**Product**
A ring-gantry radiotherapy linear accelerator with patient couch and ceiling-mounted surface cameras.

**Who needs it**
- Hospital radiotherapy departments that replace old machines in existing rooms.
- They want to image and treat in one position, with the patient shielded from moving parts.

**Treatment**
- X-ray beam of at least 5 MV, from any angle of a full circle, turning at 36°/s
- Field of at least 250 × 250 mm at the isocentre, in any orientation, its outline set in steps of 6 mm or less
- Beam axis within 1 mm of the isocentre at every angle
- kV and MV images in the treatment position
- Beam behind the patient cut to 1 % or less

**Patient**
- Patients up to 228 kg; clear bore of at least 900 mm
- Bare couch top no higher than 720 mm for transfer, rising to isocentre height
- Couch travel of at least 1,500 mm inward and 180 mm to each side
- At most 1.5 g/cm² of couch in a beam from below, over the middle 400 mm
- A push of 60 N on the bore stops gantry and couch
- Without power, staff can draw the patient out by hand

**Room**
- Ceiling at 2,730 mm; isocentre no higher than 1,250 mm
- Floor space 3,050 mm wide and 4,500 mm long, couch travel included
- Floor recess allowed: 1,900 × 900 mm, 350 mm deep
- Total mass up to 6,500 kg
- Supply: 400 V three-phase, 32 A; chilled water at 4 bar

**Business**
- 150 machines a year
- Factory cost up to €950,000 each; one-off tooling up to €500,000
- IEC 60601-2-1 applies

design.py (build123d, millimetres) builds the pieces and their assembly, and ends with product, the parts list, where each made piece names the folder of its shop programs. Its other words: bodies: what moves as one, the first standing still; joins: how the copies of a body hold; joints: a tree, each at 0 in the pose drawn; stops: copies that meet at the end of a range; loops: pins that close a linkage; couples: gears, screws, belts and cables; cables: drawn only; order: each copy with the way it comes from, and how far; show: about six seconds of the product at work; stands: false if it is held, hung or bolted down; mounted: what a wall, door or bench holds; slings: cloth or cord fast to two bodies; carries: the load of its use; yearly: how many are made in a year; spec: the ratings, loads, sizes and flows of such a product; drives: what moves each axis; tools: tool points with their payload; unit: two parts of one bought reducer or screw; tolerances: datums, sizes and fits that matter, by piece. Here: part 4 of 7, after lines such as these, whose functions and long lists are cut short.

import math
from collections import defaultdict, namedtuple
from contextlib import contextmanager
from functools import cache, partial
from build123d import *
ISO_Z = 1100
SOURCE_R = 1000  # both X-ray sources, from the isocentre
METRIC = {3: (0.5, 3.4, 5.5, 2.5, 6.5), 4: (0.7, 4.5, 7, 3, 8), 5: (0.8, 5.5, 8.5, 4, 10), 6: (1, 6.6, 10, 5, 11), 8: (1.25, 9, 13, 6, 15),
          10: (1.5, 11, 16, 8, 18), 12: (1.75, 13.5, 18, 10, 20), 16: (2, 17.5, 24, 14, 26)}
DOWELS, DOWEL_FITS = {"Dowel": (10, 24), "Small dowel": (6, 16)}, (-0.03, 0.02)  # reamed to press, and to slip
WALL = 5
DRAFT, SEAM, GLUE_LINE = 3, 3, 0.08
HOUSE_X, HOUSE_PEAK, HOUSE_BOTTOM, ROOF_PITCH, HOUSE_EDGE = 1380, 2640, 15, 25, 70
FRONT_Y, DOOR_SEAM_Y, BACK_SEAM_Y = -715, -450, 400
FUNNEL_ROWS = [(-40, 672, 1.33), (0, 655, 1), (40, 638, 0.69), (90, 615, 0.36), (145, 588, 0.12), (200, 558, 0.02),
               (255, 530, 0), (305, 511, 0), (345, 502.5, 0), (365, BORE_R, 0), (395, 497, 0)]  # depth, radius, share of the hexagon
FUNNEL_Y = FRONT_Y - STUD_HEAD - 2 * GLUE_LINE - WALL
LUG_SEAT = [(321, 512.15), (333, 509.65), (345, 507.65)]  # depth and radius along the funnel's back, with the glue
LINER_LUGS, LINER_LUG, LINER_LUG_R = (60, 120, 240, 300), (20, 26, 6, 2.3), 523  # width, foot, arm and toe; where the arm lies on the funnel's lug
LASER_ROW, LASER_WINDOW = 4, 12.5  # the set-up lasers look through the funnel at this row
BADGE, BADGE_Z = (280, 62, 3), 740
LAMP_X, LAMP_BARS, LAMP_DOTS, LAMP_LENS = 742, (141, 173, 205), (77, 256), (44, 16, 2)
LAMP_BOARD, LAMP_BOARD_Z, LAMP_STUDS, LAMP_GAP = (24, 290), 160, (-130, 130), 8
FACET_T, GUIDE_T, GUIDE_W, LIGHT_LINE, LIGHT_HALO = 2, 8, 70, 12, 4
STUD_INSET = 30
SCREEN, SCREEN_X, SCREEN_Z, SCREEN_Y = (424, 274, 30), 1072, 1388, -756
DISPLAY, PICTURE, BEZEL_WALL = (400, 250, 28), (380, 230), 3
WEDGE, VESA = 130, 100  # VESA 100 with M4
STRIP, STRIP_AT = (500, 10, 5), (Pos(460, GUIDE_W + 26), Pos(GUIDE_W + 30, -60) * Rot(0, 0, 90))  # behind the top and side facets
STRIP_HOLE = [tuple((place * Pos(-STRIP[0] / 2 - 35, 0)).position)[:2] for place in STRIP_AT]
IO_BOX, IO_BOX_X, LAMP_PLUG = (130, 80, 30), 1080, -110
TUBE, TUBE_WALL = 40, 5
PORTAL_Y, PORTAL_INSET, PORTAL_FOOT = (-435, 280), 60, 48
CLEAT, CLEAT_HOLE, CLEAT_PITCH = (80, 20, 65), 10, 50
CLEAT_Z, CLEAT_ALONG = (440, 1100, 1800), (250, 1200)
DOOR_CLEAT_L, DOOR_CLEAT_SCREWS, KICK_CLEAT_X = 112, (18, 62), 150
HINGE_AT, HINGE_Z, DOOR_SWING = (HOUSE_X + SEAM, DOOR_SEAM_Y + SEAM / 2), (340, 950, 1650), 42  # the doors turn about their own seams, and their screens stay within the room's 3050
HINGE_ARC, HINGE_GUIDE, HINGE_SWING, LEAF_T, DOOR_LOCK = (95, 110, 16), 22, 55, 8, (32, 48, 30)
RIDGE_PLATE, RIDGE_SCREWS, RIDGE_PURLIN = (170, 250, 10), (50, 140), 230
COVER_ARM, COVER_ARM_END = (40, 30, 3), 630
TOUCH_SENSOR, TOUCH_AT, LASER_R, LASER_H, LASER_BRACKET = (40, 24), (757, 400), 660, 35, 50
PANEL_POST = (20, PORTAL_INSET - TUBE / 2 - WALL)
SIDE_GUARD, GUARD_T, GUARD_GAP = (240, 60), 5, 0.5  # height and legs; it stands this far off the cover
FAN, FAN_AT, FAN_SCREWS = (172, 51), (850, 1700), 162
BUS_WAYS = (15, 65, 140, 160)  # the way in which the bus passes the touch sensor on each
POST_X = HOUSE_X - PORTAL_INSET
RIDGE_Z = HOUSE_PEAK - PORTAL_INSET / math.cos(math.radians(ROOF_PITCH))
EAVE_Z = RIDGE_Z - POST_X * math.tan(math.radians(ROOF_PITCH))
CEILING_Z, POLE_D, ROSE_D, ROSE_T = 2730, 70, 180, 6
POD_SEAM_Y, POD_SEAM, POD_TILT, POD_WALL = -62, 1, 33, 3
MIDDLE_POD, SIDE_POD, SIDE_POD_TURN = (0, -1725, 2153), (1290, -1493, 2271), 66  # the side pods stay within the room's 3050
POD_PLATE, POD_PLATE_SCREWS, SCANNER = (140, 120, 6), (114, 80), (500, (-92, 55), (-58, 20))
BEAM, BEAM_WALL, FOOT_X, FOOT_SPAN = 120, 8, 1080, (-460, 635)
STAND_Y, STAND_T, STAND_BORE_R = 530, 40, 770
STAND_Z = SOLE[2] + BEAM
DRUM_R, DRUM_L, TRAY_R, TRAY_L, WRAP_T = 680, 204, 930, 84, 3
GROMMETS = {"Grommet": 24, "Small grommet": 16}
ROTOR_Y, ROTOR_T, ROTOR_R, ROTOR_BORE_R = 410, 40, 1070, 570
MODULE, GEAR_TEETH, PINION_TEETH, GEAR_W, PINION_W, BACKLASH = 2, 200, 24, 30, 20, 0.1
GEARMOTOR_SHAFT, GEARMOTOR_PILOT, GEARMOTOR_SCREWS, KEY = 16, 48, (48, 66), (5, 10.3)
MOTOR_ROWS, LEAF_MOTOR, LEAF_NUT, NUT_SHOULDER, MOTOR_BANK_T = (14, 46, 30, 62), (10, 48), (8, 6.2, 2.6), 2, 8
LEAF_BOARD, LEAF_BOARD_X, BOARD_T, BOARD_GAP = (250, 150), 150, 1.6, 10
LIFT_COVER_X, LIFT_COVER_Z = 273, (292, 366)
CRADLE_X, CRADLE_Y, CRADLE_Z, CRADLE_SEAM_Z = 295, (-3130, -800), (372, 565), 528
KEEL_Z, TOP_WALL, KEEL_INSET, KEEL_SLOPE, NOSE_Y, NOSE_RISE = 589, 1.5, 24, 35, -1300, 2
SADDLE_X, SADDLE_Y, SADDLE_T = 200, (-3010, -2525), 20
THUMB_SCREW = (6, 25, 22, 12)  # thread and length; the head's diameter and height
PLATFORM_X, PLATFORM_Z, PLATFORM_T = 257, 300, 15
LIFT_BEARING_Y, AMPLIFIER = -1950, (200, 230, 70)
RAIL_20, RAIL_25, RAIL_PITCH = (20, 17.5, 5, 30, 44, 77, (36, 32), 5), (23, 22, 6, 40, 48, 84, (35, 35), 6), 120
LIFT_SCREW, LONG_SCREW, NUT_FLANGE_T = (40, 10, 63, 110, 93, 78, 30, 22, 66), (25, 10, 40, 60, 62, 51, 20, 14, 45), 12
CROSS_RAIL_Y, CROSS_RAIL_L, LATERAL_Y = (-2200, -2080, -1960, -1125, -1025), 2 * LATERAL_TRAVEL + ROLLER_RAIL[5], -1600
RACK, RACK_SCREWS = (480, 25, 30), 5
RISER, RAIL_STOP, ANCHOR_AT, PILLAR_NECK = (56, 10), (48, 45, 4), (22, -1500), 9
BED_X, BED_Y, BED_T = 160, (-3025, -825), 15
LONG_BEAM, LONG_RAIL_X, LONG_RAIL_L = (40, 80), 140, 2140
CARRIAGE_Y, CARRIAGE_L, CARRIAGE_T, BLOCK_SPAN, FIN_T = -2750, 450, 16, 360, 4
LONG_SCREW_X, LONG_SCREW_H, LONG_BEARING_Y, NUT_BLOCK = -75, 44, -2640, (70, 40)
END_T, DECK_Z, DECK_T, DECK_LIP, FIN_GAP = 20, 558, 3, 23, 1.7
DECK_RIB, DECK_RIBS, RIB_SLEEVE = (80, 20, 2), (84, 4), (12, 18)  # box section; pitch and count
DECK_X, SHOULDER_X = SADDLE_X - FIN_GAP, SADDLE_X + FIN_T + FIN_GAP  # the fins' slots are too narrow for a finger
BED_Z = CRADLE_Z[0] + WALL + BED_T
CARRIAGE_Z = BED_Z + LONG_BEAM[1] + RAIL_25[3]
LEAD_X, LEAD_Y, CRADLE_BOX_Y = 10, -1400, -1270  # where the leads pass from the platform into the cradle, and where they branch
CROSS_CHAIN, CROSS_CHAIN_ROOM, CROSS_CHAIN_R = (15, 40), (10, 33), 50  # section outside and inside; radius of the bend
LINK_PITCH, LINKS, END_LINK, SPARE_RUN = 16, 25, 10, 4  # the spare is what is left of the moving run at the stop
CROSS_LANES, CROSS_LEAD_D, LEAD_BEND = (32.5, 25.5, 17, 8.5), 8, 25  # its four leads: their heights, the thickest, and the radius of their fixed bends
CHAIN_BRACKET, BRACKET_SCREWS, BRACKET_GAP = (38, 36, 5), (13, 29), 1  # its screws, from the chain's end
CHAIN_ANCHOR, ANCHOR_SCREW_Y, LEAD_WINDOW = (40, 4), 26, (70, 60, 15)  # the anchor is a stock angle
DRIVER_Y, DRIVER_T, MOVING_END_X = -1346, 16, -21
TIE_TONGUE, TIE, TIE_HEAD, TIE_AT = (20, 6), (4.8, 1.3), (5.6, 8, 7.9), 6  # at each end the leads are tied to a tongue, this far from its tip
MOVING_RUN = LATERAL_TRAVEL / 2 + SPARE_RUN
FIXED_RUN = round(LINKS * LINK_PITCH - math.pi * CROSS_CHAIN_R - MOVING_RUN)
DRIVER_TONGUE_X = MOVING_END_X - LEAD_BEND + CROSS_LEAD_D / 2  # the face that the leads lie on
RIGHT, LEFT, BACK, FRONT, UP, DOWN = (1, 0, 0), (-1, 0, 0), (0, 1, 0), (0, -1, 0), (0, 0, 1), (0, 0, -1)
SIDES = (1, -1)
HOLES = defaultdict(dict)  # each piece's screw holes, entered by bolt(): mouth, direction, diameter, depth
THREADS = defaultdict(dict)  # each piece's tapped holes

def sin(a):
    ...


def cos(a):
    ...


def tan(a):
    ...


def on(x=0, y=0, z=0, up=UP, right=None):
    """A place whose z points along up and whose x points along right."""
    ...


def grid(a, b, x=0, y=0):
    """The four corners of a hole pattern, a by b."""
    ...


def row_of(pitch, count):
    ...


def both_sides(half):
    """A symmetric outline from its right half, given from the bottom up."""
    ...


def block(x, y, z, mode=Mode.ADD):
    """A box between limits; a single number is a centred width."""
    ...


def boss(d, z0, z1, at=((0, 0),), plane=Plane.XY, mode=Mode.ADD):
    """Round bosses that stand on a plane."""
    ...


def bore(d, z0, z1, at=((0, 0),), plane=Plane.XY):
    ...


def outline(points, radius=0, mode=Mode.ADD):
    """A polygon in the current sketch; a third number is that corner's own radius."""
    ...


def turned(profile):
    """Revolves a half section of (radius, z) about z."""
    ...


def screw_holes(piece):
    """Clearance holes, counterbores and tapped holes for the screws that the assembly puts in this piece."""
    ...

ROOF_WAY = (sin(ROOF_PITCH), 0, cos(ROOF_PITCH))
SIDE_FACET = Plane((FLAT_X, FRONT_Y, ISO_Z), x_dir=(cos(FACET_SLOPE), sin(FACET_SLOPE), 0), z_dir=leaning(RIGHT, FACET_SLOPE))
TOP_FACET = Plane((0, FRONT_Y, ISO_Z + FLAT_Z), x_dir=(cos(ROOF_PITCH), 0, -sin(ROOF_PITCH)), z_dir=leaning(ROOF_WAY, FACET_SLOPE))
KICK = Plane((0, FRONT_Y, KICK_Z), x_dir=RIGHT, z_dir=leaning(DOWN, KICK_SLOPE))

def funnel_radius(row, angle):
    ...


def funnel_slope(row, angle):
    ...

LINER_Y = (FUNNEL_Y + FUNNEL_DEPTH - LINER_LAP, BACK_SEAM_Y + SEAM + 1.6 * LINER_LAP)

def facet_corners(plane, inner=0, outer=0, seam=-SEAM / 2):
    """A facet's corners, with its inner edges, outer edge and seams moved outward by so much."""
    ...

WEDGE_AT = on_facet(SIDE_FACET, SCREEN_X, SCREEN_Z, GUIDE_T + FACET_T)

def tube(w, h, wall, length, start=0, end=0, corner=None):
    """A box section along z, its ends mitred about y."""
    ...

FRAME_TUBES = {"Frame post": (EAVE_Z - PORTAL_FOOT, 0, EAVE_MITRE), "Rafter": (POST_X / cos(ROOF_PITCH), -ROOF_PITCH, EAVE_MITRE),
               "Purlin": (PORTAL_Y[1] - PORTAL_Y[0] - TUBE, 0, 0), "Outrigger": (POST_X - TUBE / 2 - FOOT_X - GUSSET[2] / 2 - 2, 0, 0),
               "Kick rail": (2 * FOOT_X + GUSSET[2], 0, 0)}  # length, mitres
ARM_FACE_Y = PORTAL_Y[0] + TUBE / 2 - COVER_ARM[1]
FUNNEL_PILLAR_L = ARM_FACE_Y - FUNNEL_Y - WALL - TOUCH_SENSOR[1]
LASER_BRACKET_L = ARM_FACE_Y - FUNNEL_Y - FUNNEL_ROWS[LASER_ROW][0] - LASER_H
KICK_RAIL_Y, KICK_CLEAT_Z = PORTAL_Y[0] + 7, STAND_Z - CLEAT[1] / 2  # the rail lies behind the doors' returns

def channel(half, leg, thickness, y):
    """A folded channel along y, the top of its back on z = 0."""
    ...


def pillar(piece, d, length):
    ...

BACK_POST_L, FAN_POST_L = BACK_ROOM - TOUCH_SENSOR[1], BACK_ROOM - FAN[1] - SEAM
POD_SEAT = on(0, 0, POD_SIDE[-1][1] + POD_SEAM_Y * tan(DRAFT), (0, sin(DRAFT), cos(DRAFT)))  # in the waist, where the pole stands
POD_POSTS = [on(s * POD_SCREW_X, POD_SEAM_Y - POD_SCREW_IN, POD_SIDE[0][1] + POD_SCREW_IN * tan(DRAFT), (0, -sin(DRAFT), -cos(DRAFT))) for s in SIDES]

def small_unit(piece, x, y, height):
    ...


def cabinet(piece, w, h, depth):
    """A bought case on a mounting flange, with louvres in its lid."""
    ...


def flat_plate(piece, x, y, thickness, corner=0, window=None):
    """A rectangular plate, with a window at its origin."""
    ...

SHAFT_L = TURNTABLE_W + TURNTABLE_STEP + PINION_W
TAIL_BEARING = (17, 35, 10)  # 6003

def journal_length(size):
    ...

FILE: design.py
def make_tail_bearing_inner():
    with BuildPart() as ring:
        boss(22.8, 0, TAIL_BEARING[2])
        bore(TAIL_BEARING[0], 0, TAIL_BEARING[2])
    return ring.part


def make_tail_bearing_outer():
    with BuildPart() as ring:
        boss(TAIL_BEARING[1], 0, TAIL_BEARING[2])
        bore(22.86, 0, TAIL_BEARING[2])
        for face in (0, TAIL_BEARING[2]):
            bore(29, face - 0.3, face + 0.3)
    return ring.part


def make_cover_pillar():
    """Its neck passes through the cover, so that the screw clamps on metal."""
    r, top = METRIC[6][1] / 2, LIFT_COVER_Z[1] - PLATFORM_Z - PLATFORM_T
    with BuildPart() as bar:
        turned([(r, 0), (8, 0), (8, top - WALL), (PILLAR_NECK / 2, top - WALL), (PILLAR_NECK / 2, top), (r, top)])
    return bar.part


RISER_H = BED_Z - BED_T - PLATFORM_Z - PLATFORM_T - RAIL_25[3]


def make_riser():
    with BuildPart() as riser:
        block(*RISER, (0, RISER_H))
        screw_holes("Riser")
    return riser.part


def make_rail_stop():
    return flat_plate("Rail stop", RAIL_STOP[0], (0, RAIL_STOP[1]), RAIL_STOP[2], 3)


def make_wire_anchor():
    with BuildPart() as stud:
        boss(6, -12, 0)
        boss(8, 0, 46)
    return stud.part


def link_place(along):
    """A place on the cross chain's middle line, from where the moving run enters the bend."""
    bent = min(max(along, 0), math.pi * CROSS_CHAIN_R)
    return Rot(0, 0, math.degrees(bent / CROSS_CHAIN_R)) * Pos(along - bent, -CROSS_CHAIN_R, CROSS_CHAIN[1] / 2)


def make_cross_chain():
    """Its links open for the leads, and its fixed end has a tongue for their tie."""
    (thick, high), r, end = CROSS_CHAIN, CROSS_CHAIN_R, -FIXED_RUN - END_LINK
    with BuildPart() as chain:
        for (t, h), mode in ((CROSS_CHAIN, Mode.ADD), (CROSS_CHAIN_ROOM, Mode.SUBTRACT)):
            with BuildSketch(Plane.XY.offset((high - h) / 2)):
                Circle(r + t / 2)
                Circle(r - t / 2, mode=Mode.SUBTRACT)
                split(bisect_by=Plane.YZ)
                for run, y in ((MOVING_RUN, -r), (FIXED_RUN, r)):
                    with Locations((0, y)):
                        Rectangle(run + END_LINK, t, align=(Align.MAX, Align.CENTER))
            extrude(amount=h, mode=mode)
        with Locations(*(link_place((k + 0.5) * LINK_PITCH - MOVING_RUN) for k in range(LINKS))):
            Box(LINK_PITCH / 2, 2 * thick, CROSS_CHAIN_ROOM[1], mode=Mode.SUBTRACT)  # between the cross bars
        block((end - TIE_TONGUE[0], end), (r + CROSS_LEAD_D / 2, r + CROSS_LEAD_D / 2 + TIE_TONGUE[1]), (high - CHAIN_BRACKET[1], high))
    return chain.part


def make_cross_chain_bracket():
    return flat_plate("Cross chain bracket", (0, CHAIN_BRACKET[0]), *CHAIN_BRACKET[1:], 2)


def make_chain_anchor():
    """Holds the chain's fixed end on the platform; its foot lies along x and its upright along y."""
    leg, wall = CHAIN_ANCHOR
    with BuildPart() as angle:
        with BuildSketch():
            outline([(0, 0), (leg, 0), (leg, wall), (wall, wall), (wall, leg), (0, leg)])
        extrude(amount=CHAIN_BRACKET[0])
        screw_holes("Chain anchor")
    return angle.part


def make_chain_driver():
    """Hangs from the bed on a riser and carries the chain's moving end. The leads turn round its nose and are tied to its tongue."""
    half, nose, heel, tip = DRIVER_T / 2, DRIVER_TONGUE_X, RISER[0] / 2, LEAD_Y + LEAD_BEND - DRIVER_Y
    with BuildPart() as driver:
        with BuildSketch():
            outline([(heel, half), (nose, half, 12), (nose, tip), (nose + TIE_TONGUE[1], tip), (nose + TIE_TONGUE[1], -half, 8.5), (heel, -half)], 2)
        extrude(amount=CHAIN_BRACKET[1])
        screw_holes("Chain driver")
    return driver.part


def cable_tie(thick, high, lead_d):
    """Drawn tight round a tongue, which lies toward +x, and the leads beside it."""
    width, strap = TIE
    with BuildPart() as tie:
        with BuildSketch():
            for grow, mode in ((strap, Mode.ADD), (0, Mode.SUBTRACT)):
                outline([(x, s * (high / 2 + grow), r) for s in SIDES
                         for x, r in ((thick + grow, grow), (-lead_d - grow, lead_d / 2 + grow))[::s]], mode=mode)
        extrude(amount=width / 2, both=True)
        block((thick, thick + TIE_HEAD[0]), *TIE_HEAD[1:])
    return tie.part


def make_cable_tie():
    return cable_tie(TIE_TONGUE[1], CHAIN_BRACKET[1], CROSS_LEAD_D)


def make_rack():
    """Its pitch line lies on the x axis and its teeth point to +y, with a gap at the middle."""
    pitch, slope = math.pi * MODULE, tan(20)
    with BuildPart() as rack:
        with BuildSketch():
            with Locations((0, MODULE - RACK[1] / 2)):
                Rectangle(*RACK[:2])
            half = pitch / 4 + BACKLASH / 2
            with GridLocations(pitch, 0, 2 * int(RACK[0] / pitch / 2) + 1, 1):
                Polygon(*both_sides([(half - 1.25 * MODULE * slope, -1.25 * MODULE), (half + MODULE * slope, MODULE)]), align=None, mode=Mode.SUBTRACT)
        extrude(amount=RACK[2])
        screw_holes("Rack")
    return rack.part

def make_bed():
    with BuildPart() as bed:
        with BuildSketch():
            outline(both_sides([(BED_X, y) for y in BED_Y]), 5)
        extrude(amount=BED_T)
        bore(GEARMOTOR_PILOT + 0.5, 0, BED_T, [(0, LATERAL_Y), (LEAD_X, LEAD_Y)])
        screw_holes("Bed")
    return bed.part


def make_long_beam():
    with BuildPart() as beam:
        block(LONG_RAIL_L, LONG_BEAM[0], (0, LONG_BEAM[1]))
        screw_holes("Long beam")
    return beam.part


def end_plate(piece, seat):
    """Carries the deck and a buffer; z points into the cradle."""
    with BuildPart() as plate:
        block(2 * BED_X - 20, (0, DECK_Z - DECK_T - DECK_RIB[1] - BED_Z), (0, END_T))
        if seat:
            bore(TAIL_BEARING[1] + 0.03, END_T - TAIL_BEARING[2], END_T, [(LONG_SCREW_X, LONG_SCREW_H)])  # F7
            bore(30, 0, END_T, [(LONG_SCREW_X, LONG_SCREW_H)])
        screw_holes(piece)
    return plate.part


def make_head_end_plate():
    return end_plate("Head end plate", True)


def make_foot_end_plate():
    return end_plate("Foot end plate", False)


def make_buffer():
    with BuildPart() as bumper:
        boss(25, 0, CARRIAGE_Y - CARRIAGE_L / 2 - BED_Y[0] - END_T)
        boss(6, -12, 0)
    return bumper.part


DECK_Y = (CRADLE_Y[0] + 20, CRADLE_Y[1] - 6)


def make_deck():
    """A shallow channel that covers rails and screw, between the carriage's fins."""
    with BuildPart() as deck:
        channel(DECK_X, DECK_LIP, DECK_T, DECK_Y)
        screw_holes("Deck")
    return deck.part


def make_deck_rib():
    """Four are bonded under the deck and lie on the end plates. They pass 7 over the carriage, and sag 1.6 by their weight and 3 more under 200 N."""
    with BuildPart() as rib:
        tube(*DECK_RIB, BED_Y[1] - BED_Y[0])
        screw_holes("Deck rib")
    return rib.part


def make_rib_sleeve():
    """Passes the rib's lower wall and bears under its upper one, so that the screw can't crush the rib."""
    return pillar("Rib sleeve", *RIB_SLEEVE)


def make_carriage():
    with BuildPart() as plate:
        with BuildSketch():
            RectangleRounded(2 * SADDLE_X, CARRIAGE_L, 3)
            RectangleRounded(200, 240, 30, mode=Mode.SUBTRACT)
        extrude(amount=CARRIAGE_T)
        screw_holes("Carriage")
    return plate.part


def make_fin():
    with BuildPart() as fin:
        with BuildSketch():
            outline(both_sides([(CARRIAGE_L / 2, 0), (CARRIAGE_L / 2, KEEL_Z - CARRIAGE_Z - 0.5)]), 5)
        extrude(amount=FIN_T)
        screw_holes("Fin")
    return fin.part


def make_nut_block():
    with BuildPart() as hanger:
        block(NUT_BLOCK[0], (-32, CARRIAGE_Z - BED_Z - LONG_SCREW_H), (0, NUT_BLOCK[1]))
        bore(LONG_SCREW[2] + 0.5, 0, NUT_BLOCK[1])
        screw_holes("Nut block")
    return hanger.part


def make_couch_amplifier():
    return cabinet("Couch amplifier", *AMPLIFIER)


def make_cradle_box():
    return small_unit("Cradle box", *IO_BOX)


def make_wire_sensor():
    with BuildPart() as sensor:
        block(64, 36, (0, 4))
        block(36, 36, (0, 36))
        screw_holes("Wire sensor")
    return sensor.part


# ---------------------------------------------------------------- assembly, in its order
AT, PLACE, BODY = defaultdict(list), {}, {}
JOINS, STEPS = [], [[]]
WORLD = Location()
CLEAR = 3000  # a move that takes any piece out of the machine


def way_of(place, local=UP):
    """A direction of a place, in the product's frame."""
    return tuple(round(v, 9) for v in (place * Pos(*local)).position - place.position)


def spots(place, points, z=0):
    return [place * Pos(x, y, z) for x, y in points]


def new(piece, place, body):
    AT[piece].append(place)
    copy = f"{piece}-{len(AT[piece])}"
    PLACE[copy], BODY[copy] = place, body
    return copy


def step(copies, way, travel=CLEAR):
    """One step of the assembly; way is where the copies come from, or a list of moves outward."""
    STEPS[-1].append({"put": list(copies), **({"path": way} if isinstance(way, list) else {"from": way, "travel": travel})})


def put(piece, place, way=None, body="frame", travel=CLEAR, **joins):
    """Puts one copy, by default along its own z; weld=, glue=, press= ... name what it is joined to."""
    copy = new(piece, place, body)
    step([copy], way or way_of(place), travel)
    for kind, others in joins.items():
        JOINS.extend([copy, other, kind] for other in ([others] if isinstance(others, str) else others))
    return copy


def pour(piece, place, body):
    copy = new(piece, place, body)
    STEPS[-1].append({"put": [copy], "in_place": "poured"})
    return copy


def put_unit(parts, way, travel=CLEAR):
    """Puts the fixed and moving parts of a bought unit, each (piece, place, body), in one step."""
    copies = [new(*part) for part in parts]
    step(copies, way, travel)
    return copies


@contextmanager
def aside(name, way, travel=CLEAR):
    """What is put in here is built on the bench and then fitted as one."""
    STEPS.append([])
    yield
    steps = STEPS.pop()
    STEPS[-1].append({"group": name, "steps": steps})
    step([f"@{name}"], way, travel)


def hole(copy, head, start, d, depth, thread=False):
    """Enters a hole in the table of the copy's piece: it begins start below the place head and runs down its z."""
    local = PLACE[copy].inverse() * head
    mouth, way = (local * Pos(0, 0, -start)).position, Vector(way_of(local, DOWN))
    key = (*(round(v, 1) + 0.0 for v in mouth + way * depth / 2 + Vector(0.003, 0.003, 0.003)), d)
    piece = copy.rpartition("-")[0]
    HOLES[piece].setdefault(key, (mouth, way, d, depth))
    if thread:
        THREADS[piece].setdefault(key, {"male": False, "d": d, "pitch": METRIC[d][0], "from": tuple(mouth), "to": tuple(mouth + way * depth)})


def tapped(copy, head, d, length, grip, thick=None):
    """A tapped hole for a screw of that length: through a wall of thickness thick, or blind with room under the tip."""
    pitch = METRIC[d][0]
    depth = thick or math.ceil(length - grip + 2 * pitch)
    hole(copy, head, grip, d, depth, thread=True)
    if not thick and "folder" in PIECES[copy.rpartition("-")[0]]:
        hole(copy, head, grip, round(d - pitch + 0.01, 1), depth + math.ceil(2 * pitch))


def bolt(d, length, heads, through, into, thick=None, sink=0, kind="Screw", way=None):
    """Screws at heads, through {copy: thickness under the head} into a tapped copy; sink counterbores the first; way leads out of a tight place."""
    for head in heads:
        grip = 0
        if sink:
            hole(next(iter(through)), head, -sink, METRIC[d][4], sink)
        for copy, thickness in through.items():
            if copy:
                hole(copy, head, grip, METRIC[d][1], thickness)
            grip += thickness
        tapped(into, head, d, length, grip, thick)
    name = f"{kind} M{d}x{length}"
    PIECES[name] = {"bought": f"{'ISO4762' if kind == 'Screw' else 'ISO7380'} M{d}x{length}"}
    step([new(name, head, BODY[into]) for head in heads], way or way_of(heads[0]), length + sink + 2)


def put_dowels(places, seat, piece="Dowel"):
    """Dowels, pressed half way into the copy under the places."""
    d, length = DOWELS[piece]
    for place in places:
        hole(seat, place, 0, round(d + DOWEL_FITS[0], 2), length / 2 + 1)
    return [put(piece, place * Pos(0, 0, -length / 2), body=BODY[seat], travel=2 * length, press=seat) for place in places]


def doweled(copy, pins, through=None):
    """The holes by which a copy slips over dowels; those that go through it are reamed together with the dowels' seats, and then eased."""
    for pin in pins:
        d, length = DOWELS[pin.rpartition("-")[0]]
        hole(copy, PLACE[pin] * on(0, 0, length / 2, DOWN), 0, round(d + DOWEL_FITS[1], 2), through or length / 2 + 1)
    return copy


def made(names, material, finish, **more):
    for name in names.split(", "):
        PIECES[name] = {"folder": name.lower().replace(" ", "_"), "material": material, "finish": finish, **more}


def bought(what, material, finish, parts, **more):
    """A unit as sold; parts gives the grams of each of its pieces."""
    for name, grams in parts.items():
        PIECES[name] = {"bought": what, "material": material, "finish": finish, "grams": grams, **more}


PIECES = {}
STEEL, ALUMINIUM, SHEET_ALUMINIUM = "mild steel S235", "aluminium 6061-T6", "aluminium 5052-H32"
made("Right door, Left door, Right side, Left side, Right roof, Left roof, Right back, Left back, Kick cover, Right kick plate, Left kick plate", "ABS", "#b9b8be plastic")
made("Funnel, Pod lid, Pod shell", "ABS", "#eeeef4 plastic")
made("Liner", "PC", "#e2e0e2 plastic")
made("Bezel", "ABS", "#8c8a92 plastic")
made("Side facet, Top facet", SHEET_ALUMINIUM, "#7d7274 paint")
made("Side light guide, Top light guide, Badge", "acrylic", "#fff0c4 plastic")
made("Lamp lens, Stop plate", "acrylic", "#ffffff plastic")
made("Lamp board", "FR4", "green")
made("Screen wedge, Door cleat, Kick cleat, Funnel pillar, Funnel lug, Liner lug, Laser bracket", ALUMINIUM, "aluminium")
made("Frame post, Rafter, Purlin, Outrigger, Kick rail, Cover arm, Door stop, Side guard, Ridge plate, Post cap, Back post, Panel post, Fan post", STEEL, "#55595f paint")
made("Pod plate, Pole socket, Long pole, Short pole, Ceiling plate", STEEL, "#eeeef4 paint")
bought("side-firing LED strip 24 V 7 W, self-adhesive", "silicone", "white plastic", {"Light strip": 30})
bought("LED module 24 V 1 W, self-adhesive", "PC", "white plastic", {"Badge lamp": 18})
bought("bonding stud M5x18 with 20 mm head", "stainless steel 304", "stainless steel", {"Facet stud": 6}, threads=[{"male": True, "d": 5, "pitch": 0.8, "from": (0, 0, 2), "to": (0, 0, 20)}])
bought("three-axis force sensor 24 V, 500 N, with bonding face and M8 stud", "stainless steel 304", "stainless steel", {"Touch sensor": 150},
       threads=[{"male": True, "d": 8, "pitch": 1.25, "from": (0, 0, TOUCH_SENSOR[1]), "to": (0, 0, TOUCH_SENSOR[1] + 12)}])
bought("three-axis force sensor 24 V, 500 N, with bus in and out, M5 socket and M8 stud", "stainless steel 304", "stainless steel", {"Rear touch sensor": 150},
       threads=[{"male": True, "d": 8, "pitch": 1.25, "from": (0, 0, 0), "to": (0, 0, -12)}])
bought("concealed curved-slide hinge, 55 degrees, 30 kg", "steel", "zinc steel", {"Hinge block": 470, "Hinge leaf": 450})
bought("magnetic guard-locking switch 24 V, 500 N, two channels, with a 30 N catch when it is released", "PA6", "#d8282a plastic", {"Door lock": 220})
bought("coded armature plate for a guard-locking switch", "steel", "zinc steel", {"Lock plate": 140})
bought("bonding standoff M3x8 with 38 mm head", "stainless steel 304", "stainless steel", {"Bonding standoff": 13})
bought("levelling foot M10, 50 mm pad", "steel", "black plastic", {"Levelling foot": 90}, threads=[{"male": True, "d": 10, "pitch": 1.5, "from": (0, 0, 18), "to": (0, 0, 70)}])
bought("cross-line laser 24 V 1 W on a lockable tilt-and-shift mount", "aluminium", "black paint", {"Setup laser": 170})
bought("clear window plug for a 12.5 hole", "PC", "#b9b8be plastic", {"Laser window": 1})
bought("open-frame medical touchscreen 17 inch 24 V 25 W with speaker, VESA 100", "glass", "#5b7fd0 plastic", {"Touchscreen": 2900})
bought("fieldbus I/O box 24 V 4 A with lamp drivers, safety inputs and network port", "PC", "#30343a plastic", {"Door box": 260})
bought("axial fan 172 x 51, 24 V 12 W, 350 m3/h, with a finger guard on each face", "aluminium", "black paint", {"Fan": 900})
bought("optical surface scanner 24 V 40 W", "aluminium", "black plastic", {"Surface camera": 8000})
made("Sole plate, Foot beam, Cross beam, Column, Stand plate, Stand seat, Gusset, Cable tray, Tray post", STEEL, "#55595f paint")
made("Tray wall", SHEET_ALUMINIUM, "aluminium")
made("Rotor plate, Rotor seat, Cable drum, Motor ring, Head shelf, Stopper shelf, Cheek, Magnetron cheek, Tube shelf, Panel shelf, Imager rib, Circulator bracket", STEEL, "#8e9aa3 paint")
made("Head base, Stopper floor, Stopper wall, Stopper lid, Trim weight, Shield ring, Slotted shield ring, Shield collar, Shield cap", STEEL, "#c8a52e paint")
made("Stopper rib", STEEL, "tin")
made("Ring gear, Pinion", "steel C45", "blackened steel")
made("Target flange, End cell, Accelerator cell, Buncher cell, Coupler cell, Coupling disc, Anode plate, Waveguide, Waveguide flange, Water pipe, Water plug", "copper", "copper")
made("Gun ring, Pump port", "stainless steel 304", "stainless steel")
made("Panel pillar, Blade pillar, Blade plate, Gearmotor plate, Leaf box top, Leaf box wall, Motor bank", ALUMINIUM, "aluminium")
made("Bowtie filter", "aluminium 6063-T6", "aluminium")
made("KV blade", "stainless steel 304", "stainless steel")
made("Band drum, Band wall, Band plate", SHEET_ALUMINIUM, "aluminium")
made("Stop post", STEEL, "zinc steel")
bought("nylon tie, strap 4.8 x 1.3, 220 N, drawn round six flat-laid leads", "PA6", "white plastic", {"Band tie": 1.4})
made("Leaf comb", "phosphor bronze", "bronze")
made("Leaf board", "FR4", "green")
bought("four-point slewing bearing 1400 x 1680 x 64 with centring spigots, preloaded, lip-sealed", "bearing steel", "ground steel", {"Main bearing outer": 159000, "Main bearing inner": 133000})
bought("crossed-roller ring bearing 210 x 380 x 42, bolted, sealed, ordered with a dowel hole and a dowel slot in its outer ring", "bearing steel", "ground steel", {"Turntable outer": 12600, "Turntable inner": 10200})
bought("magnet segment of a curved linear motor, R 900, 22.5 degrees", "steel", "nickel", {"Magnet segment": 1500})
bought("coil unit of a curved linear motor 400 V 5 A, 300 N rated, 550 N peak", "steel", "#27303a paint", {"Coil unit": 17000})
bought("absolute optical scale tape 12 wide in a self-adhesive carrier", "stainless steel 304", "stainless steel", {"Encoder tape": 400})
bought("rotary energy chain 44 x 76, 5.2 m, with roller carrier, harnessed with power, data and two hoses, plugs at both ends", "PA6", "black plastic",
       {"Chain outer run": 9500, "Chain inner run": 4000, "Chain carrier": 5000})
for name, d in GROMMETS.items():
    bought(f"push-in cable grommet for a {d} mm hole", "rubber EPDM", "black rubber", {name: 1})
bought("chilled-water inlet block with two quick couplings", "brass C360", "brass", {"Water manifold": 2200})
bought("absolute optical read head 24 V, 0.8 mm gap", "aluminium", "black plastic", {"Read head": 70})
bought("fixed-field photoelectric switch 24 V, block form, 2 to 25 mm range on black plastic", "PA6", "#e0a020 plastic", {"Limit switch": 130})
bought("flanged index bolt 24 mm, locks retracted", "steel", "zinc steel", {"Lock bolt": 1200})
bought("spring-applied floating calliper brake 24 V 40 W, 1.5 kN", "cast iron", "#a02820 paint", {"Gantry brake": 11000})
bought("power unit 400 V 32 A with inlet, breaker, two safety contactors and 24 V 40 A supply", "steel", "#d0d2d0 paint", {"Power unit": 9000})
bought("supervisor with servo amplifier 400 V 40 A peak, safe torque off and brake outputs", "steel", "#d0d2d0 paint", {"Gantry controller": 7000})
bought("solid-state pulse modulator 400 V 8 kW, 45 kV 110 A pulses, with gun and ion pump supplies", "steel", "#3c5f8e paint", {"Modulator": 95000})
bought("X-ray generator 400 V, 140 kV 15 kW", "steel", "#d0d2d0 paint", {"KV generator": 48000})
bought("beam, imaging and collimator controller with 400 V distributor, servo amplifier, 24 V and 9 V supplies, each outlet fused", "steel", "#d0d2d0 paint", {"Rotor controller": 26000})
bought("water cooling unit 400 V 550 W with pump, plate heat exchanger and manifold", "stainless steel 304", "stainless steel", {"Cooling unit": 32000})
bought("amorphous-silicon MV imaging panel 430 x 430, 24 V", "aluminium", "black plastic", {"MV panel": 12000})
bought("caesium-iodide kV imaging panel 860 x 430, 24 V", "aluminium", "black plastic", {"KV panel": 26000})
bought("rotating-anode X-ray tube 140 kV, 1.5 MHU, in its housing", "aluminium", "#e4dfce paint", {"KV tube": 32000})
bought("miniature linear actuator slide, 60 mm stroke, stepper motor 24 V with encoder and lead screw, 30 N", "aluminium", "black paint", {"Blade slide": 260, "Blade table": 30})
bought("sealed two-channel ionisation chamber", "aluminium", "aluminium", {"Monitor chamber": 600})
bought("X-ray target 16 x 2: tungsten button in a copper disc", "copper", "grey steel", {"Target": 4})
bought("diode electron gun 25 kV with a weld flange", "stainless steel 304", "stainless steel", {"Electron gun": 400})
bought("two-part silicone potting compound, 20 kV/mm, with conductive paint", "silicone", "#b04030 plastic", {"Gun potting": 150})
bought("copper pinch-off tube 12 mm with a braze collar", "copper", "copper", {"Pinch-off tube": 22})
bought("flexible waveguide WR284, 176 long, two grooved CPR284 flanges, 3 MW", "brass C260", "black paint", {"Flexible waveguide": 1100})
# Tungsten heavy alloy (95 % W, 18 g/cm3) is sintered and ground by the alloy's maker, who sells these parts finished; lead is bought as ingot and sheet.
bought("tungsten-alloy primary collimator 100 x 80", "tungsten alloy", "grey steel", {"Primary collimator": 10700})
bought("tungsten-alloy shield half 106 x 168 x 110", "tungsten alloy", "grey steel", {"Target shield": 12000})
for name, grams in (("Lower jaw", 4400), ("Upper jaw", 5400)):
    bought(f"tungsten-alloy collimator block, {name.lower()}, 54 high", "tungsten alloy", "grey steel", {name: grams})
for name, grams in (("Upper leaf", 1030), ("Lower leaf", 1305)):
    bought(f"tungsten-alloy collimator leaf, {name.lower()}, 77 high, with a position scale on its edge", "tungsten alloy", "ground steel", {name: grams})
bought("tungsten-alloy collimator block, side shield, 140 high", "tungsten alloy", "grey steel", {"Side shield": 7580})
bought("lead ingot 99.9 %, for pouring", "lead", "grey steel", {"Beam stopper": 602000})
bought("lead sheet 2 mm, 64 x 130, lacquered", "lead", "grey steel", {"Blade facing": 189})
bought("absolute position sensor bar 9 V for two banks of collimator leaves", "aluminium", "black paint", {"Leaf sensor": 190})
for name, (d, length) in DOWELS.items():
    PIECES[name] = {"bought": f"ISO2338 {d}x{length}"}
bought("waveguide pressure seal WR284, 2 mm high", "silicone", "#b04030 plastic", {"Waveguide seal": 1})
bought("half-wave block window WR284 for 2998 MHz, 3 MW, VSWR 1.05: 99.8 % alumina in a copper sleeve", "copper", "white plastic", {"RF window": 156})
bought("compression elbow, 8 mm pipe to 8 mm hose", "brass C360", "brass", {"Hose elbow": 35})
bought("earthing stud M6 with toothed washer and ring lug", "brass C360", "brass", {"Earth stud": 14}, threads=[{"male": True, "d": 6, "pitch": 1, "from": (0, 0, 0), "to": (0, 0, -10)}])
bought("ion pump 2 l/s, 3 kV, with a weld stub", "stainless steel 304", "stainless steel", {"Ion pump": 1400})
bought("S-band circulator WR284 with gas valve, water load and two 60 dB directional couplers, 3 MW", "aluminium", "#6f7f6a paint", {"Circulator": 14400})
bought("automatic frequency control 24 V 5 W for an S-band magnetron, two N inputs", "aluminium", "aluminium", {"Frequency control": 600})
bought("tunable S-band magnetron 2998 MHz 2.6 MW with magnet", "steel", "#a02820 paint", {"Magnetron": 30000})
bought("servo gearmotor 400 V 200 W, angle gearbox 50:1, with brake and absolute encoder", "steel", "black paint", {"Angle gearmotor": 3400, "Angle gearmotor shaft": 240})
bought("large washer 6.6 x 24 x 2", "steel", "zinc steel", {"Shaft washer": 7})
bought("nylon spacer sleeve 3.4 x 7 x 10", "PA6", "white plastic", {"Board spacer": 0.4})
bought("10 mm linear actuator: DC gearmotor 9 V 1.5 W with encoder, lead screw and nut, 89 mm stroke", "steel", "bright steel", {"Upper leaf motor": 22, "Upper leaf nut": 1})
bought("10 mm linear actuator: DC gearmotor 9 V 1.5 W with encoder, lead screw and nut, 120 mm stroke", "steel", "bright steel", {"Lower leaf motor": 23, "Lower leaf nut": 1})
for name in ("Upper leaf motor", "Lower leaf motor"):
    PIECES[name]["threads"] = [{"male": True, "d": 8, "pitch": 1.25, "from": (0, 0, MOTOR_BANK_T), "to": (0, 0, 0)}]
PIECES["Nut"], PIECES["Stopper washer"] = {"bought": "ISO4032 M5"}, {"bought": "ISO7089 M16"}
made("Base cover", "ABS", "#c4c4ca plastic")
made("Lift cover, Cradle cover, Right shoulder, Left shoulder", "ABS", "#e6e4ea plastic")
made("Floor duct", SHEET_ALUMINIUM, "#c4c4ca paint")
made("Deck", SHEET_ALUMINIUM, "#9fa4a8 paint")
made("Top skin, Top keel", "PC", "#141416 plastic")
made("Top foot end", "phenolic laminate", "#26262a plastic")
made("Top core, Head rest", "foam", "#dfe2e8 plastic")
made("Knee cushion, Foot cushion, Head cushion", "foam", "#f5303a plastic")
made("Knee plate", "ABS", "#f5303a plastic")
made("Leg plate, Foot base, Foot cheek, Foot tray, Foot board", "ABS", "#101012 plastic")
made("Camera head", "PA12", "#dcdee6 paint")
made("Camera post, Deck rib", "aluminium 6063-T6", "aluminium")
made("Saddle", ALUMINIUM, "#1c1c20 paint")
made("Fin", "stainless steel 304", "#1c1c20 paint")
made("Base cleat, Top insert, Post flange, Index bar, Cover pillar, Rib sleeve, Bed, Long beam, Head end plate, Foot end plate, Carriage, Nut block, Lift motor plate, Long motor plate", ALUMINIUM, "aluminium")
made("Floor plate, Floor rib, Platform, Inner brace, Outer brace", STEEL, "#55595f paint")
made("Riser, Rail stop", STEEL, "zinc steel")
made("Pivot pin", "alloy steel 42CrMo4", "bright steel")
made("Inner arm, Outer arm, Floor lug, Platform lug, Thrust block", "structural steel S355", "#55595f paint")
made("Lift trolley, Upper trolley, Rack", "steel C45", "blackened steel")
made("Pivot bush", "phosphor bronze", "bronze")
bought("lift-table bellows of coated fabric, 500 x 1560, closed 105, open 600", "fabric", "#d4d4da plastic", {"Bellows": 1800})
bought("sealed membrane keypad 24 V, self-adhesive", "PC", "#f4f6f2 plastic", {"Keypad": 130})
bought("self-adhesive safety edge 24 V, 1300 long, two channels, 20 N, 6 mm overtravel", "TPE", "#e6e4ea plastic", {"Touch edge": 180})
bought("flat sealed mushroom switch for medical panels, latching, two break contacts", "PA6", "#d8282a plastic", {"Stop button": 55}, threads=[{"male": True, "d": 22, "pitch": 1, "from": (0, 0, 0), "to": (0, 0, -14)}])
bought("panel nut M22x1", "PA6", "black plastic", {"Stop button nut": 2}, threads=[{"male": False, "d": 22, "pitch": 1, "from": (0, 0, 0), "to": (0, 0, 6)}])
bought("barrel network camera with microphone, 24 V 3 W", "aluminium", "black plastic", {"Patient camera": 90})
PIECES["Index pin"] = {"bought": "ISO2338 10x16"}
bought("knurled thumb screw M6x25, nylon", "PA6", "black plastic", {"Thumb screw": 4}, threads=[{"male": True, "d": 6, "pitch": 1, "from": (0, 0, 0), "to": (0, 0, -THUMB_SCREW[1])}])
bought("profile rail and carriage 20, standard, 320 long, 17.8 kN", "bearing steel", "ground steel", {"Floor rail": 710, "Floor block": 300})
bought("profile rail and carriage 20, tapped from below, 320 long, 17.8 kN", "bearing steel", "ground steel", {"Upper rail": 720, "Upper block": 300})
bought("roller rail and carriage 25, preloaded, 514 long, 27.7 kN, 605 N m", "bearing steel", "ground steel", {"Cross rail": 1580, "Cross block": 610})
bought("high-modulus carbon-fibre plate 2 x 510 x 2085, cut to order", "carbon fibre", "black plastic", {"Carbon plate": 3400})
bought("high-modulus carbon-fibre plate 2 x 400 x 2235, cut and drilled to order", "carbon fibre", "black plastic", {"Keel carbon plate": 2850})
bought("anchor post M6 for a measuring wire", "steel", "zinc steel", {"Wire anchor": 20}, threads=[{"male": True, "d": 6, "pitch": 1, "from": (0, 0, 0), "to": (0, 0, -12)}])
bought("profile rail and two carriages 25, standard, 2140 long, 26.5 kN", "bearing steel", "ground steel", {"Long rail": 6870, "Long block": 510})
bought("ball screw and nut 40 x 10 with safety nut, thread 425 long, 62 kN dynamic, 180 kN static", "bearing steel", "bright steel", {"Lift screw": 4500, "Lift nut": 1700})
bought("ball screw and nut 25 x 10, thread 1793 long, 29 kN", "bearing steel", "bright steel", {"Long screw": 6600, "Long nut": 480})
bought("fixed support bearing unit 30 for ball screws, needle and axial rollers, 290 kN static", "bearing steel", "blackened steel", {"Lift support": 8000, "Lift support rings": 450})
bought("fixed support bearing unit 20 for ball screws", "bearing steel", "blackened steel", {"Long support": 1600, "Long support rings": 220})
for name, size, grams in (("Lift", LIFT_SCREW, 130), ("Long", LONG_SCREW, 95)):
    thread = {"d": size[6], "pitch": 1.5}
    bought(f"precision lock nut M{size[6]}x1.5 with locking pins", "steel", "blackened steel", {f"{name} lock nut": grams}, threads=[{"male": False, **thread, "from": (0, 0, 0), "to": (0, 0, 14)}])
    PIECES[f"{name} screw"]["threads"] = [{"male": True, **thread, "from": (0, 0, -size[8] - 0.5), "to": (0, 0, -journal_length(size))}]
bought("flexible steel disc coupling 22 x 22 with keyed clamp hubs, 150 N m, 0.2 mm of offset", "steel", "bright steel", {"Lift coupling": 1200})
bought("pack of shim rings DIN 988 30 x 42, 2 thick in all", "steel", "bright steel", {"Shim pack": 11})
bought("clamp bellows coupling 14 x 14, 5 N m", "aluminium", "aluminium", {"Long coupling": 80})
bought("servo gearmotor 400 V 750 W, planetary 40:1, with brake, hand release and absolute encoder", "steel", "black paint", {"Lift motor": 9500, "Lift motor shaft": 220})
bought("servo motor 400 V 400 W, 1.27 N m, with brake, hand release and absolute encoder", "steel", "black paint", {"Long motor": 1900, "Long motor shaft": 110})
bought("twist-lock pull handle M12 with Bowden cable", "steel", "#d8282a plastic", {"Release handle": 70}, threads=[{"male": True, "d": 12, "pitch": 1.75, "from": (0, 0, 0), "to": (0, 0, -BED_T)}])
PIECES["Tail bearing inner"] = PIECES["Tail bearing outer"] = {"bought": "BEARING 6003"}
bought("rubber buffer 25 x 30 with M6 stud", "rubber", "black rubber", {"Buffer": 25}, threads=[{"male": True, "d": 6, "pitch": 1, "from": (0, 0, 0), "to": (0, 0, -12)}])
bought("three-axis servo amplifier 400 V 2 kW with safe torque off and brake outputs", "aluminium", "#30343a paint", {"Couch amplifier": 3800})
bought("fieldbus safety I/O box 24 V 2 A with network port", "PC", "#30343a plastic", {"Cradle box": 260})
bought("absolute draw-wire position sensor 24 V", "aluminium", "#2a5aa0 paint", {"Wire sensor": 130})
CROSS_CHAIN_SOLD = "energy chain 10 x 33 inside, R50, 25 links of 16, for side mounting, with two end brackets"
bought(CROSS_CHAIN_SOLD, "PA6", "black plastic", {"Cross chain": 105})
bought(CROSS_CHAIN_SOLD, "steel", "zinc steel", {"Cross chain bracket": 52})
bought("nylon tie, strap 4.8 x 1.3, 220 N, drawn round four flat-laid leads", "PA6", "white plastic", {"Cable tie": 1.3})
made("Chain anchor", "aluminium 6063-T6", "aluminium")
made("Chain driver", ALUMINIUM, "aluminium")


DOORS = {1: "right door", -1: "left door"}


def facet_place(plane, side, height, thickness):
    """A flat piece on a facet of the right side, or the same piece turned over on the left."""
    if side > 0:
        return plane.location * Pos(0, 0, height)
    o, x, z = (Vector(-v.X, v.Y, v.Z) for v in (plane.origin + plane.z_dir * (height + thickness), plane.x_dir, -plane.z_dir))
    return Plane(o, x_dir=x, z_dir=z).location


def facet_spot(plane, side, point, height):
    """A place on a facet, its z pointing into the housing."""
    return facet_place(plane, side, height, 0) * Pos(*point) * Rot(180 * (side > 0), 0, 0)


def cleat_places(side, y, inward, heights=CLEAT_Z):
    """Where the covers of one side are held on a portal: on its post, and on its rafter."""
    out = Vector(side * ROOF_WAY[0], 0, ROOF_WAY[2])
    return ([on(side * (POST_X - CLEAT_HOLE - inward), y, z, (side, 0, 0), BACK) for z in heights],
            [on(*(on_rafter(side, s, y) - out * (CLEAT_HOLE + inward)), out, BACK) for s in CLEAT_ALONG])


def on_rafter(side, along, y):
    return Vector(side * along * cos(ROOF_PITCH), y, RIDGE_Z - along * sin(ROOF_PITCH))


def cleat_screws(copy, along=CLEAT_HOLE):
    return [PLACE[copy] * on(CLEAT[1] / 2, v, along, RIGHT) for v in row_of(CLEAT_PITCH, 2)]


def put_arm(angle, z, way=None, **joins):
    """A cover arm that points at the bore from that angle, z beside its middle."""
    return put("Cover arm", ISO * Rot(0, -angle, 0) * on(POST_X - TUBE / 2, ARM_FACE_Y + COVER_ARM[1] / 2, z, LEFT, UP), way, travel=200, **joins)


def fit_cover_frame(feet):
    """Two welded halves, pushed on from the sides and bolted to the stand and to each other."""
    posts, rafters, arms, stubs, front = {}, {}, {}, defaultdict(list), PORTAL_Y[0]
    for s in SIDES:
        outriggers, out = {}, (s * ROOF_WAY[0], 0, ROOF_WAY[2])
        with aside(f"half frame {SIDES.index(s) + 1}", (s, 0, 0)):
            for y in PORTAL_Y:
                with aside(f"half portal {len(posts) + 1}", BACK):
                    rafters[s, y] = put("Rafter", on(0, y, RIDGE_Z, (s * cos(ROOF_PITCH), 0, -sin(ROOF_PITCH)), out))
                    posts[s, y] = put("Frame post", on(s * POST_X, y, PORTAL_FOOT, UP, (s, 0, 0)), DOWN, weld=rafters[s, y])
                    cap = put("Post cap", on(s * POST_X, y, PORTAL_FOOT - 12), DOWN, weld=posts[s, y])
                    hole(cap, PLACE[cap] * Pos(0, 0, 12), 0, 10, 12, thread=True)
                    outriggers[y] = put("Outrigger", on(s * (POST_X - TUBE / 2), y, STAND_Z + TUBE / 2, (-s, 0, 0), UP), travel=200, weld=posts[s, y])
                    for panel, member, places in zip(("side", "roof"), (posts[s, y], rafters[s, y]), cleat_places(s, y, -CLEAT_HOLE - TUBE / 2)):
                        stubs[panel, s] += [put("Panel post", place, weld=member) for place in places]
                if y == front:
                    for k in (-1, 0, 1):
                        arms[s, k] = put_arm(90 - 90 * s, s * k * TOUCH_AT[1], weld=posts[s, y])
                    for z in HINGE_Z:
                        put("Door stop", on(s * HINGE_AT[0], HINGE_AT[1], z, (0, 0, -s), (-s, 0, 0)), BACK, travel=200, weld=posts[s, y])
                    for place, member in ((on(s * POST_X, y + TUBE / 2, EAVE_Z - 70, BACK), "Frame post"), (on(s * POST_X, y + TUBE / 2, STAND_Z + 120, BACK), "Frame post"),
                                          (on(*on_rafter(s, RIDGE_PURLIN, y + TUBE / 2), BACK, out), "Rafter")):
                        put("Purlin", place, weld=[f"{member}-{len(posts) + k}" for k in (0, 1)])
            put("Side guard", on(s * (HOUSE_X - WALL - GUARD_GAP), sum(PORTAL_Y) / 2, ISO_Z, (s, 0, 0)), weld=[posts[s, y] for y in PORTAL_Y])
            for y in PORTAL_Y:
                put("Levelling foot", on(s * POST_X, y, 0), DOWN, travel=60)
        for y, outrigger in outriggers.items():
            bolt(8, 50, spots(WORLD, [(s * (FOOT_X + u), y) for u in (24, 42)], STAND_Z + TUBE), {outrigger: TUBE}, feet[s], BEAM_WALL, way=[(0, 0, 160), (0, -CLEAR, 0)])
    for y in PORTAL_Y:
        with aside(f"ridge plate {PORTAL_Y.index(y) + 1}", [(0, 50, 0), (0, 0, CLEAR)]):
            plate = put("Ridge plate", on(0, y + TUBE / 2 + RIDGE_PLATE[2], RIDGE_Z, FRONT))
            if y == front:
                arms[0, 0] = put_arm(90, 0, FRONT, weld=plate)
        for s in SIDES:
            bolt(8, 50, [on(*on_rafter(s, along, y - TUBE / 2), FRONT) for along in RIDGE_SCREWS], {rafters[s, y]: TUBE}, plate, RIDGE_PLATE[2])
    rail = put("Kick rail", on(-FRAME_TUBES["Kick rail"][0] / 2, KICK_RAIL_Y, STAND_Z + TUBE / 2, RIGHT, UP), FRONT)
    for s in SIDES:
        bolt(8, 50, spots(WORLD, [(s * (FOOT_X - u), front) for u in (24, 42)], STAND_Z + TUBE), {rail: TUBE}, feet[s], BEAM_WALL, way=[(0, 0, 160), (0, -CLEAR, 0)])
    return posts, rafters, arms, rail, stubs


def fit_lasers(arms):
    """They stand on the steel frame, clear of every cover."""
    wall = COVER_ARM[2]
    for s, angle in ((1, 0), (0, 90), (-1, 180)):
        seat = ISO * Rot(0, -angle, 0) * on(LASER_R, ARM_FACE_Y, 0, FRONT, LEFT)
        bracket = put("Laser bracket", seat)
        bolt(6, 16, spots(seat * Rot(180, 0, 0), [(-15, 0), (15, 0)], wall), {arms[s, 0]: wall}, bracket, sink=COVER_ARM[1] - wall)  # the heads lie inside the tube
        laser = put("Setup laser", seat * Pos(0, 0, LASER_BRACKET_L))
        bolt(5, 20, spots(PLACE[laser], [(0, -18), (0, 18)], 8), {laser: 8}, bracket)

def fit_funnel(arms):
    """The funnel with its lamps and windows, on the touch sensors."""
    place, pillars = on(0, FUNNEL_Y, ISO_Z, BACK, LEFT), {}
    spokes = [ISO * Rot(0, -a, 0) * on(0, FUNNEL_Y, LINER_LUG[0] / 2, DOWN, BACK) for a in LINER_LUGS]
    with aside("funnel", FRONT):
        funnel = put("Funnel", place)
        put("Badge", place * Pos(0, BADGE_Z, -BADGE[2]), FRONT, glue=funnel)
        put("Badge lamp", place * Pos(0, BADGE_Z, WALL), glue=funnel)
        for s in SIDES:
            for z in LAMP_BARS:
                put("Lamp lens", place * Pos(s * LAMP_X, z, -LAMP_LENS[2]), FRONT, glue=funnel)
            seat = place * Pos(s * LAMP_X, LAMP_BOARD_Z, WALL)
            standoffs = [put("Bonding standoff", seat * Pos(0, v), glue=funnel) for v in LAMP_STUDS]
            board = put("Lamp board", seat * on(0, 0, LAMP_GAP + BOARD_T, DOWN, LEFT), BACK)
            for standoff in standoffs:
                bolt(3, 6, [PLACE[standoff] * Pos(0, 0, LAMP_GAP + BOARD_T)], {board: BOARD_T}, standoff)
            for k in SIDES:
                sensor = put("Touch sensor", place * on(-s * TOUCH_AT[0], k * TOUCH_AT[1], WALL, UP, (k, 0, 0)), glue=funnel)
                pillars[s, k] = put("Funnel pillar", PLACE[sensor] * Pos(0, 0, TOUCH_SENSOR[1]), travel=30)
                tapped(pillars[s, k], PLACE[pillars[s, k]] * Rot(180, 0, 0), 8, 12, 0)
        for a in (0, 90, 180):
            window = place * Rot(0, 0, a) * on(funnel_radius(LASER_ROW, a), 0, FUNNEL_ROWS[LASER_ROW][0], (1, 0, -funnel_slope(LASER_ROW, a)), BACK)
            hole(funnel, window, -2 * WALL, LASER_WINDOW, 3 * WALL)
            put("Laser window", window, way_of(window, DOWN), travel=60, glue=funnel)
        seats = [put("Funnel lug", spoke, way_of(spoke, BACK), glue=funnel) for spoke in spokes]
    for key, copy in pillars.items():
        bolt(8, 45, [PLACE[copy] * Pos(0, 0, FUNNEL_PILLAR_L + COVER_ARM[1])], {arms[key]: COVER_ARM[1]}, copy)
    with aside("liner", BACK):
        liner = put("Liner", on(0, LINER_Y[0], ISO_Z, BACK))
        lugs = [put("Liner lug", spoke, way_of(spoke, BACK), glue=liner) for spoke in spokes]
    for lug, seat in zip(lugs, seats):
        head = PLACE[lug] * on(LUG_SEAT[1][0], LINER_LUG_R + LINER_LUG[2], LINER_LUG[0] / 2, BACK)
        bolt(5, 16, [head], {lug: LINER_LUG[2]}, seat, 15, kind="Button screw")


def door_screws(copy):
    return [PLACE[copy] * on(CLEAT[1] / 2 + LEAF_T, v, DOOR_CLEAT_SCREWS[0], RIGHT) for v in row_of(DOOR_CLEAT_SCREWS[1], 2)]


def build_door(s):
    """One door with its cleats, kick plate, light guides, facets and screen; gives the cleats for the hinges, and that for the lock."""
    hand, y = "Right" if s > 0 else "Left", PORTAL_Y[0] - (TUBE + CLEAT[1]) / 2
    fit = partial(put, body=DOORS[s])
    door = fit(f"{hand} door", WORLD, FRONT)
    fit(f"{hand} kick plate", WORLD, tuple(KICK.z_dir), glue=door)
    beside, over = cleat_places(s, y, DOOR_CLEAT_L - CLEAT[2] + (DOOR_SEAM_Y - y) * tan(DRAFT) + 0.01, HINGE_Z)
    *cleats, catch = [fit("Door cleat", place, BACK, glue=door) for place in (*beside, over[0])]
    plate = fit("Lock plate", PLACE[catch] * on(CLEAT[1] / 2, 0, DOOR_CLEAT_SCREWS[0], RIGHT))
    bolt(6, 25, door_screws(catch), {plate: LEAF_T}, catch, CLEAT[1])
    for name, plane, strip, strip_hole in zip(("Top", "Side"), (TOP_FACET, SIDE_FACET), STRIP_AT, STRIP_HOLE):
        out = way_of(facet_spot(plane, s, (0, 0), 0), DOWN)
        guide = fit(f"{name} light guide", facet_place(plane, s, 0, GUIDE_T), out)
        fit("Light strip", facet_place(plane, s, 0, 5) * strip, out, glue=door)
        hole(door, facet_spot(plane, s, strip_hole, 0), -WALL, 16, WALL)
        corners = facet_corners(plane, -STUD_INSET, -STUD_INSET, -STUD_INSET)
        points = [(a[0] + (b[0] - a[0]) * f, a[1] + (b[1] - a[1]) * f) for a, b in (corners[:2], corners[2:]) for f in (0.08, 0.5, 0.92)]
        with aside(f"{name.lower()} facet {SIDES.index(s) + 1}", out):
            facet = fit(f"{name} facet", facet_place(plane, s, GUIDE_T, FACET_T))
            for point in points:
                fit("Facet stud", facet_spot(plane, s, point, GUIDE_T), glue=facet)
        nuts = [facet_spot(plane, s, point, -WALL) for point in points]
        for nut in nuts:
            hole(door, nut, 0, 5.5, WALL)
            hole(guide, nut, WALL, 21, GUIDE_T)
        step([new("Nut", nut, DOORS[s]) for nut in nuts], way_of(nuts[0]), 15)
    stack = {door: WALL, guide: GUIDE_T, facet: FACET_T}
    back = on(s * SCREEN_X, SCREEN_Y + BEZEL_WALL + DISPLAY[2], SCREEN_Z, BACK, (s, 0, 0))
    with aside(f"screen {SIDES.index(s) + 1}", FRONT):
        screen = fit("Touchscreen", back * Rot(180, 0, 0))
        fit("Bezel", on(s * SCREEN_X, SCREEN_Y + SCREEN[2], SCREEN_Z, FRONT), glue=screen)
        wedge = fit("Screen wedge", back)
        bolt(4, 20, spots(back, grid(VESA, VESA), 12), {wedge: 12}, screen, sink=60)
    for v in (-40, 40):
        washer = fit("Shaft washer", facet_spot(SIDE_FACET, s, (WEDGE_AT[0], WEDGE_AT[1] + v), -WALL), travel=20)
        bolt(6, 30, [PLACE[washer] * Pos(0, 0, 2)], {washer: 2, **stack}, wedge)
    for copy in stack:
        hole(copy, facet_spot(SIDE_FACET, s, WEDGE_AT, -WALL), 0, 24, sum(stack.values()))
    return cleats, catch


def fit_door(s, post, rafter, arm):
    box = put("Door box", on(s * IO_BOX_X, ARM_FACE_Y, ISO_Z, FRONT, (s, 0, 0)))
    bolt(5, 40, spots(PLACE[box] * Rot(180, 0, 0), [(-40, 0), (40, 0)], COVER_ARM[1]), {arm: COVER_ARM[1]}, box)
    under = cleat_places(s, PORTAL_Y[0] - TUBE / 2 + LEAF_T + DOOR_LOCK[0] / 2, TUBE / 2 - CLEAT_HOLE)[1][0] * Rot(180, 0, 0)
    lock = put("Door lock", under, FRONT)
    bolt(5, 35, spots(under, [(0, -14), (0, 14)], DOOR_LOCK[2]), {lock: DOOR_LOCK[2]}, rafter, TUBE_WALL)
    leaves = []
    for z in HINGE_Z:
        axis = on(s * HINGE_AT[0], HINGE_AT[1], z, (0, 0, -s), (-s, 0, 0))
        guide, leaf_ = put_unit([("Hinge block", axis, "frame"), ("Hinge leaf", axis, DOORS[s])], [(-150 * s, 0, 0), (0, -CLEAR, 0)])
        bolt(6, 50, [on(s * (POST_X + TUBE / 2), PORTAL_Y[0], z + v, (s, 0, 0)) for v in row_of(30, 2)], {post: TUBE}, guide)
        leaves.append(leaf_)
    with aside(DOORS[s], FRONT):
        cleats, catch = build_door(s)
    for leaf_, copy in zip(leaves, cleats):
        bolt(6, 25, door_screws(copy), {leaf_: LEAF_T}, copy, CLEAT[1])


def fit_housing(feet, back_posts):
    """The doors swing open with the couch in place; each side, roof half and back comes off alone, from outside."""
    posts, rafters, arms, rail, stubs = fit_cover_frame(feet)
    fit_lasers(arms)
    for s in SIDES:
        fit_door(s, posts[s, PORTAL_Y[0]], rafters[s, PORTAL_Y[0]], arms[s, 0])
    with aside("kick cover", FRONT):
        kick = put("Kick cover", WORLD, FRONT)
        cleats = [put("Kick cleat", on(s * KICK_CLEAT_X, KICK_RAIL_Y + TUBE / 2, KICK_CLEAT_Z, FRONT, UP), BACK, glue=kick) for s in SIDES]
    for copy in cleats:
        bolt(5, 60, [head * Pos(0, 0, TUBE) for head in cleat_screws(copy, TUBE / 2)], {rail: TUBE}, copy, CLEAT[1], way=[(0, 0, 600), (0, -CLEAR, 0)])
    fit_funnel(arms)
    for (name, s), group in stubs.items():
        panel = put(f"{'Right' if s > 0 else 'Left'} {name}", WORLD, way_of(PLACE[group[0]]))
        for stub in group:
            bolt(5, 16, [PLACE[stub] * Pos(0, 0, PANEL_POST[1] + WALL)], {panel: WALL}, stub, kind="Button screw")
    for s in SIDES:
        sensors = []
        for post, turn in zip(back_posts[s], BUS_WAYS):
            seat = PLACE[post] * on(0, 0, BACK_POST_L, UP, (s * cos(turn), -sin(turn), 0))
            tapped(post, seat, 8, 12, 0)
            sensors.append(put("Rear touch sensor", seat, travel=30))
        cover = put("Right back" if s > 0 else "Left back", WORLD, BACK)
        for sensor in sensors:
            bolt(5, 16, [PLACE[sensor] * Pos(0, 0, TOUCH_SENSOR[1] + WALL)], {cover: WALL}, sensor, kind="Button screw")


def fit_pods():
    for k, (centre, turn) in enumerate(((MIDDLE_POD, 0), (SIDE_POD, SIDE_POD_TURN), ((-SIDE_POD[0], *SIDE_POD[1:]), -SIDE_POD_TURN))):
        pod = Pos(*centre) * Rot(0, 0, turn) * Rot(-POD_TILT, 0, 0)
        top, behind = pod * POD_SEAT * Pos(0, 0, POD_PLATE[2]), way_of(pod, FRONT)
        with aside(f"ceiling camera {k + 1}", UP):
            plate = put("Pod plate", pod * POD_SEAT)
            drop = put("Short pole" if turn else "Long pole", Pos(top.position) * Rot(0, 0, turn), weld=plate)
            put("Pole socket", PLACE[drop], weld=plate)
            put("Ceiling plate", on(top.position.X, top.position.Y, CEILING_Z - ROSE_T), weld=drop)
            shell = put("Pod shell", pod, way_of(pod, DOWN))
            camera = put("Surface camera", pod, behind)
            bolt(6, 20, spots(top, grid(*POD_PLATE_SCREWS)), {plate: POD_PLATE[2], shell: POD_WALL}, camera, kind="Button screw")
            lid = put("Pod lid", pod, behind)
            bolt(4, 12, [pod * post for post in POD_POSTS], {lid: POD_WALL}, camera, kind="Button screw")


ISO = Pos(0, 0, ISO_Z)
SOURCE = ISO * Pos(0, 0, SOURCE_R)
STAND_FACE, ROTOR_FACE = on(0, STAND_Y, ISO_Z, FRONT), on(0, ROTOR_Y, ISO_Z, FRONT)
UNDER, TUBE_SIDE, PANEL_SIDE = (ISO * Rot(0, a, 0) for a in (180, -90, 90))  # z points outward
ROTOR_BOXES = {"Modulator": 0, "Rotor controller": 148, "KV generator": 212, "Cooling unit": 322}
LEAVES, BLADES = [], []


def radial(face, radius, angle, z=0):
    return face * Rot(0, 0, angle) * Pos(radius, 0, z)


def fit_cabinet(piece, place, seat, w, h, d, length, thick=None):
    case = put(piece, place, body=BODY[seat])
    bolt(d, length, spots(place, grid(w - 20, h + 26), 5), {case: 5}, seat, thick)


def fit_gearmotor(face, seat, thick, turning):
    """An angle gearmotor through its seat, with the pinion keyed and screwed on its shaft."""
    out = way_of(face)
    motor, shaft = put_unit([("Angle gearmotor", face, BODY[seat]), ("Angle gearmotor shaft", face, turning)], way_of(face, DOWN))
    sink = max(thick - 8, 0)
    bolt(5, 16, spots(face, grid(*GEARMOTOR_SCREWS[::-1]), thick - sink), {seat: thick - sink}, motor, sink=sink)
    put("Pinion", face * Pos(0, 0, SHAFT_L - PINION_W), out, turning)
    washer = put("Shaft washer", face * Pos(0, 0, SHAFT_L), out, turning)
    bolt(6, 16, [face * Pos(0, 0, SHAFT_L + 2)], {washer: 2, None: 0.2}, shaft)


def fit_grommet(piece, ring, radius, angle, z):
    place = radial(STAND_FACE, radius + WRAP_T, angle, z) * on(up=RIGHT)
    hole(ring, place, -WRAP_T, GROMMETS[piece], 3 * WRAP_T)
    put(piece, place, body=BODY[ring], travel=100, press=ring)


def fit_earth_stud(place, seat, thick=None):
    tapped(seat, place, 6, 10, 0, thick)
    put("Earth stud", place, body=BODY[seat], travel=20)


def fan_place(s):
    return on(s * FAN_AT[0], STAND_Y + STAND_T + FAN_POST_L, FAN_AT[1], BACK, (s, 0, 1))


def fit_fans(posts):
    for s in SIDES:
        blower = put("Fan", fan_place(s))
        for post in posts[s]:
            bolt(4, 50, [PLACE[post] * Pos(0, 0, FAN_POST_L + FAN[1] - 9)], {blower: FAN[1] - 9}, post, sink=9)
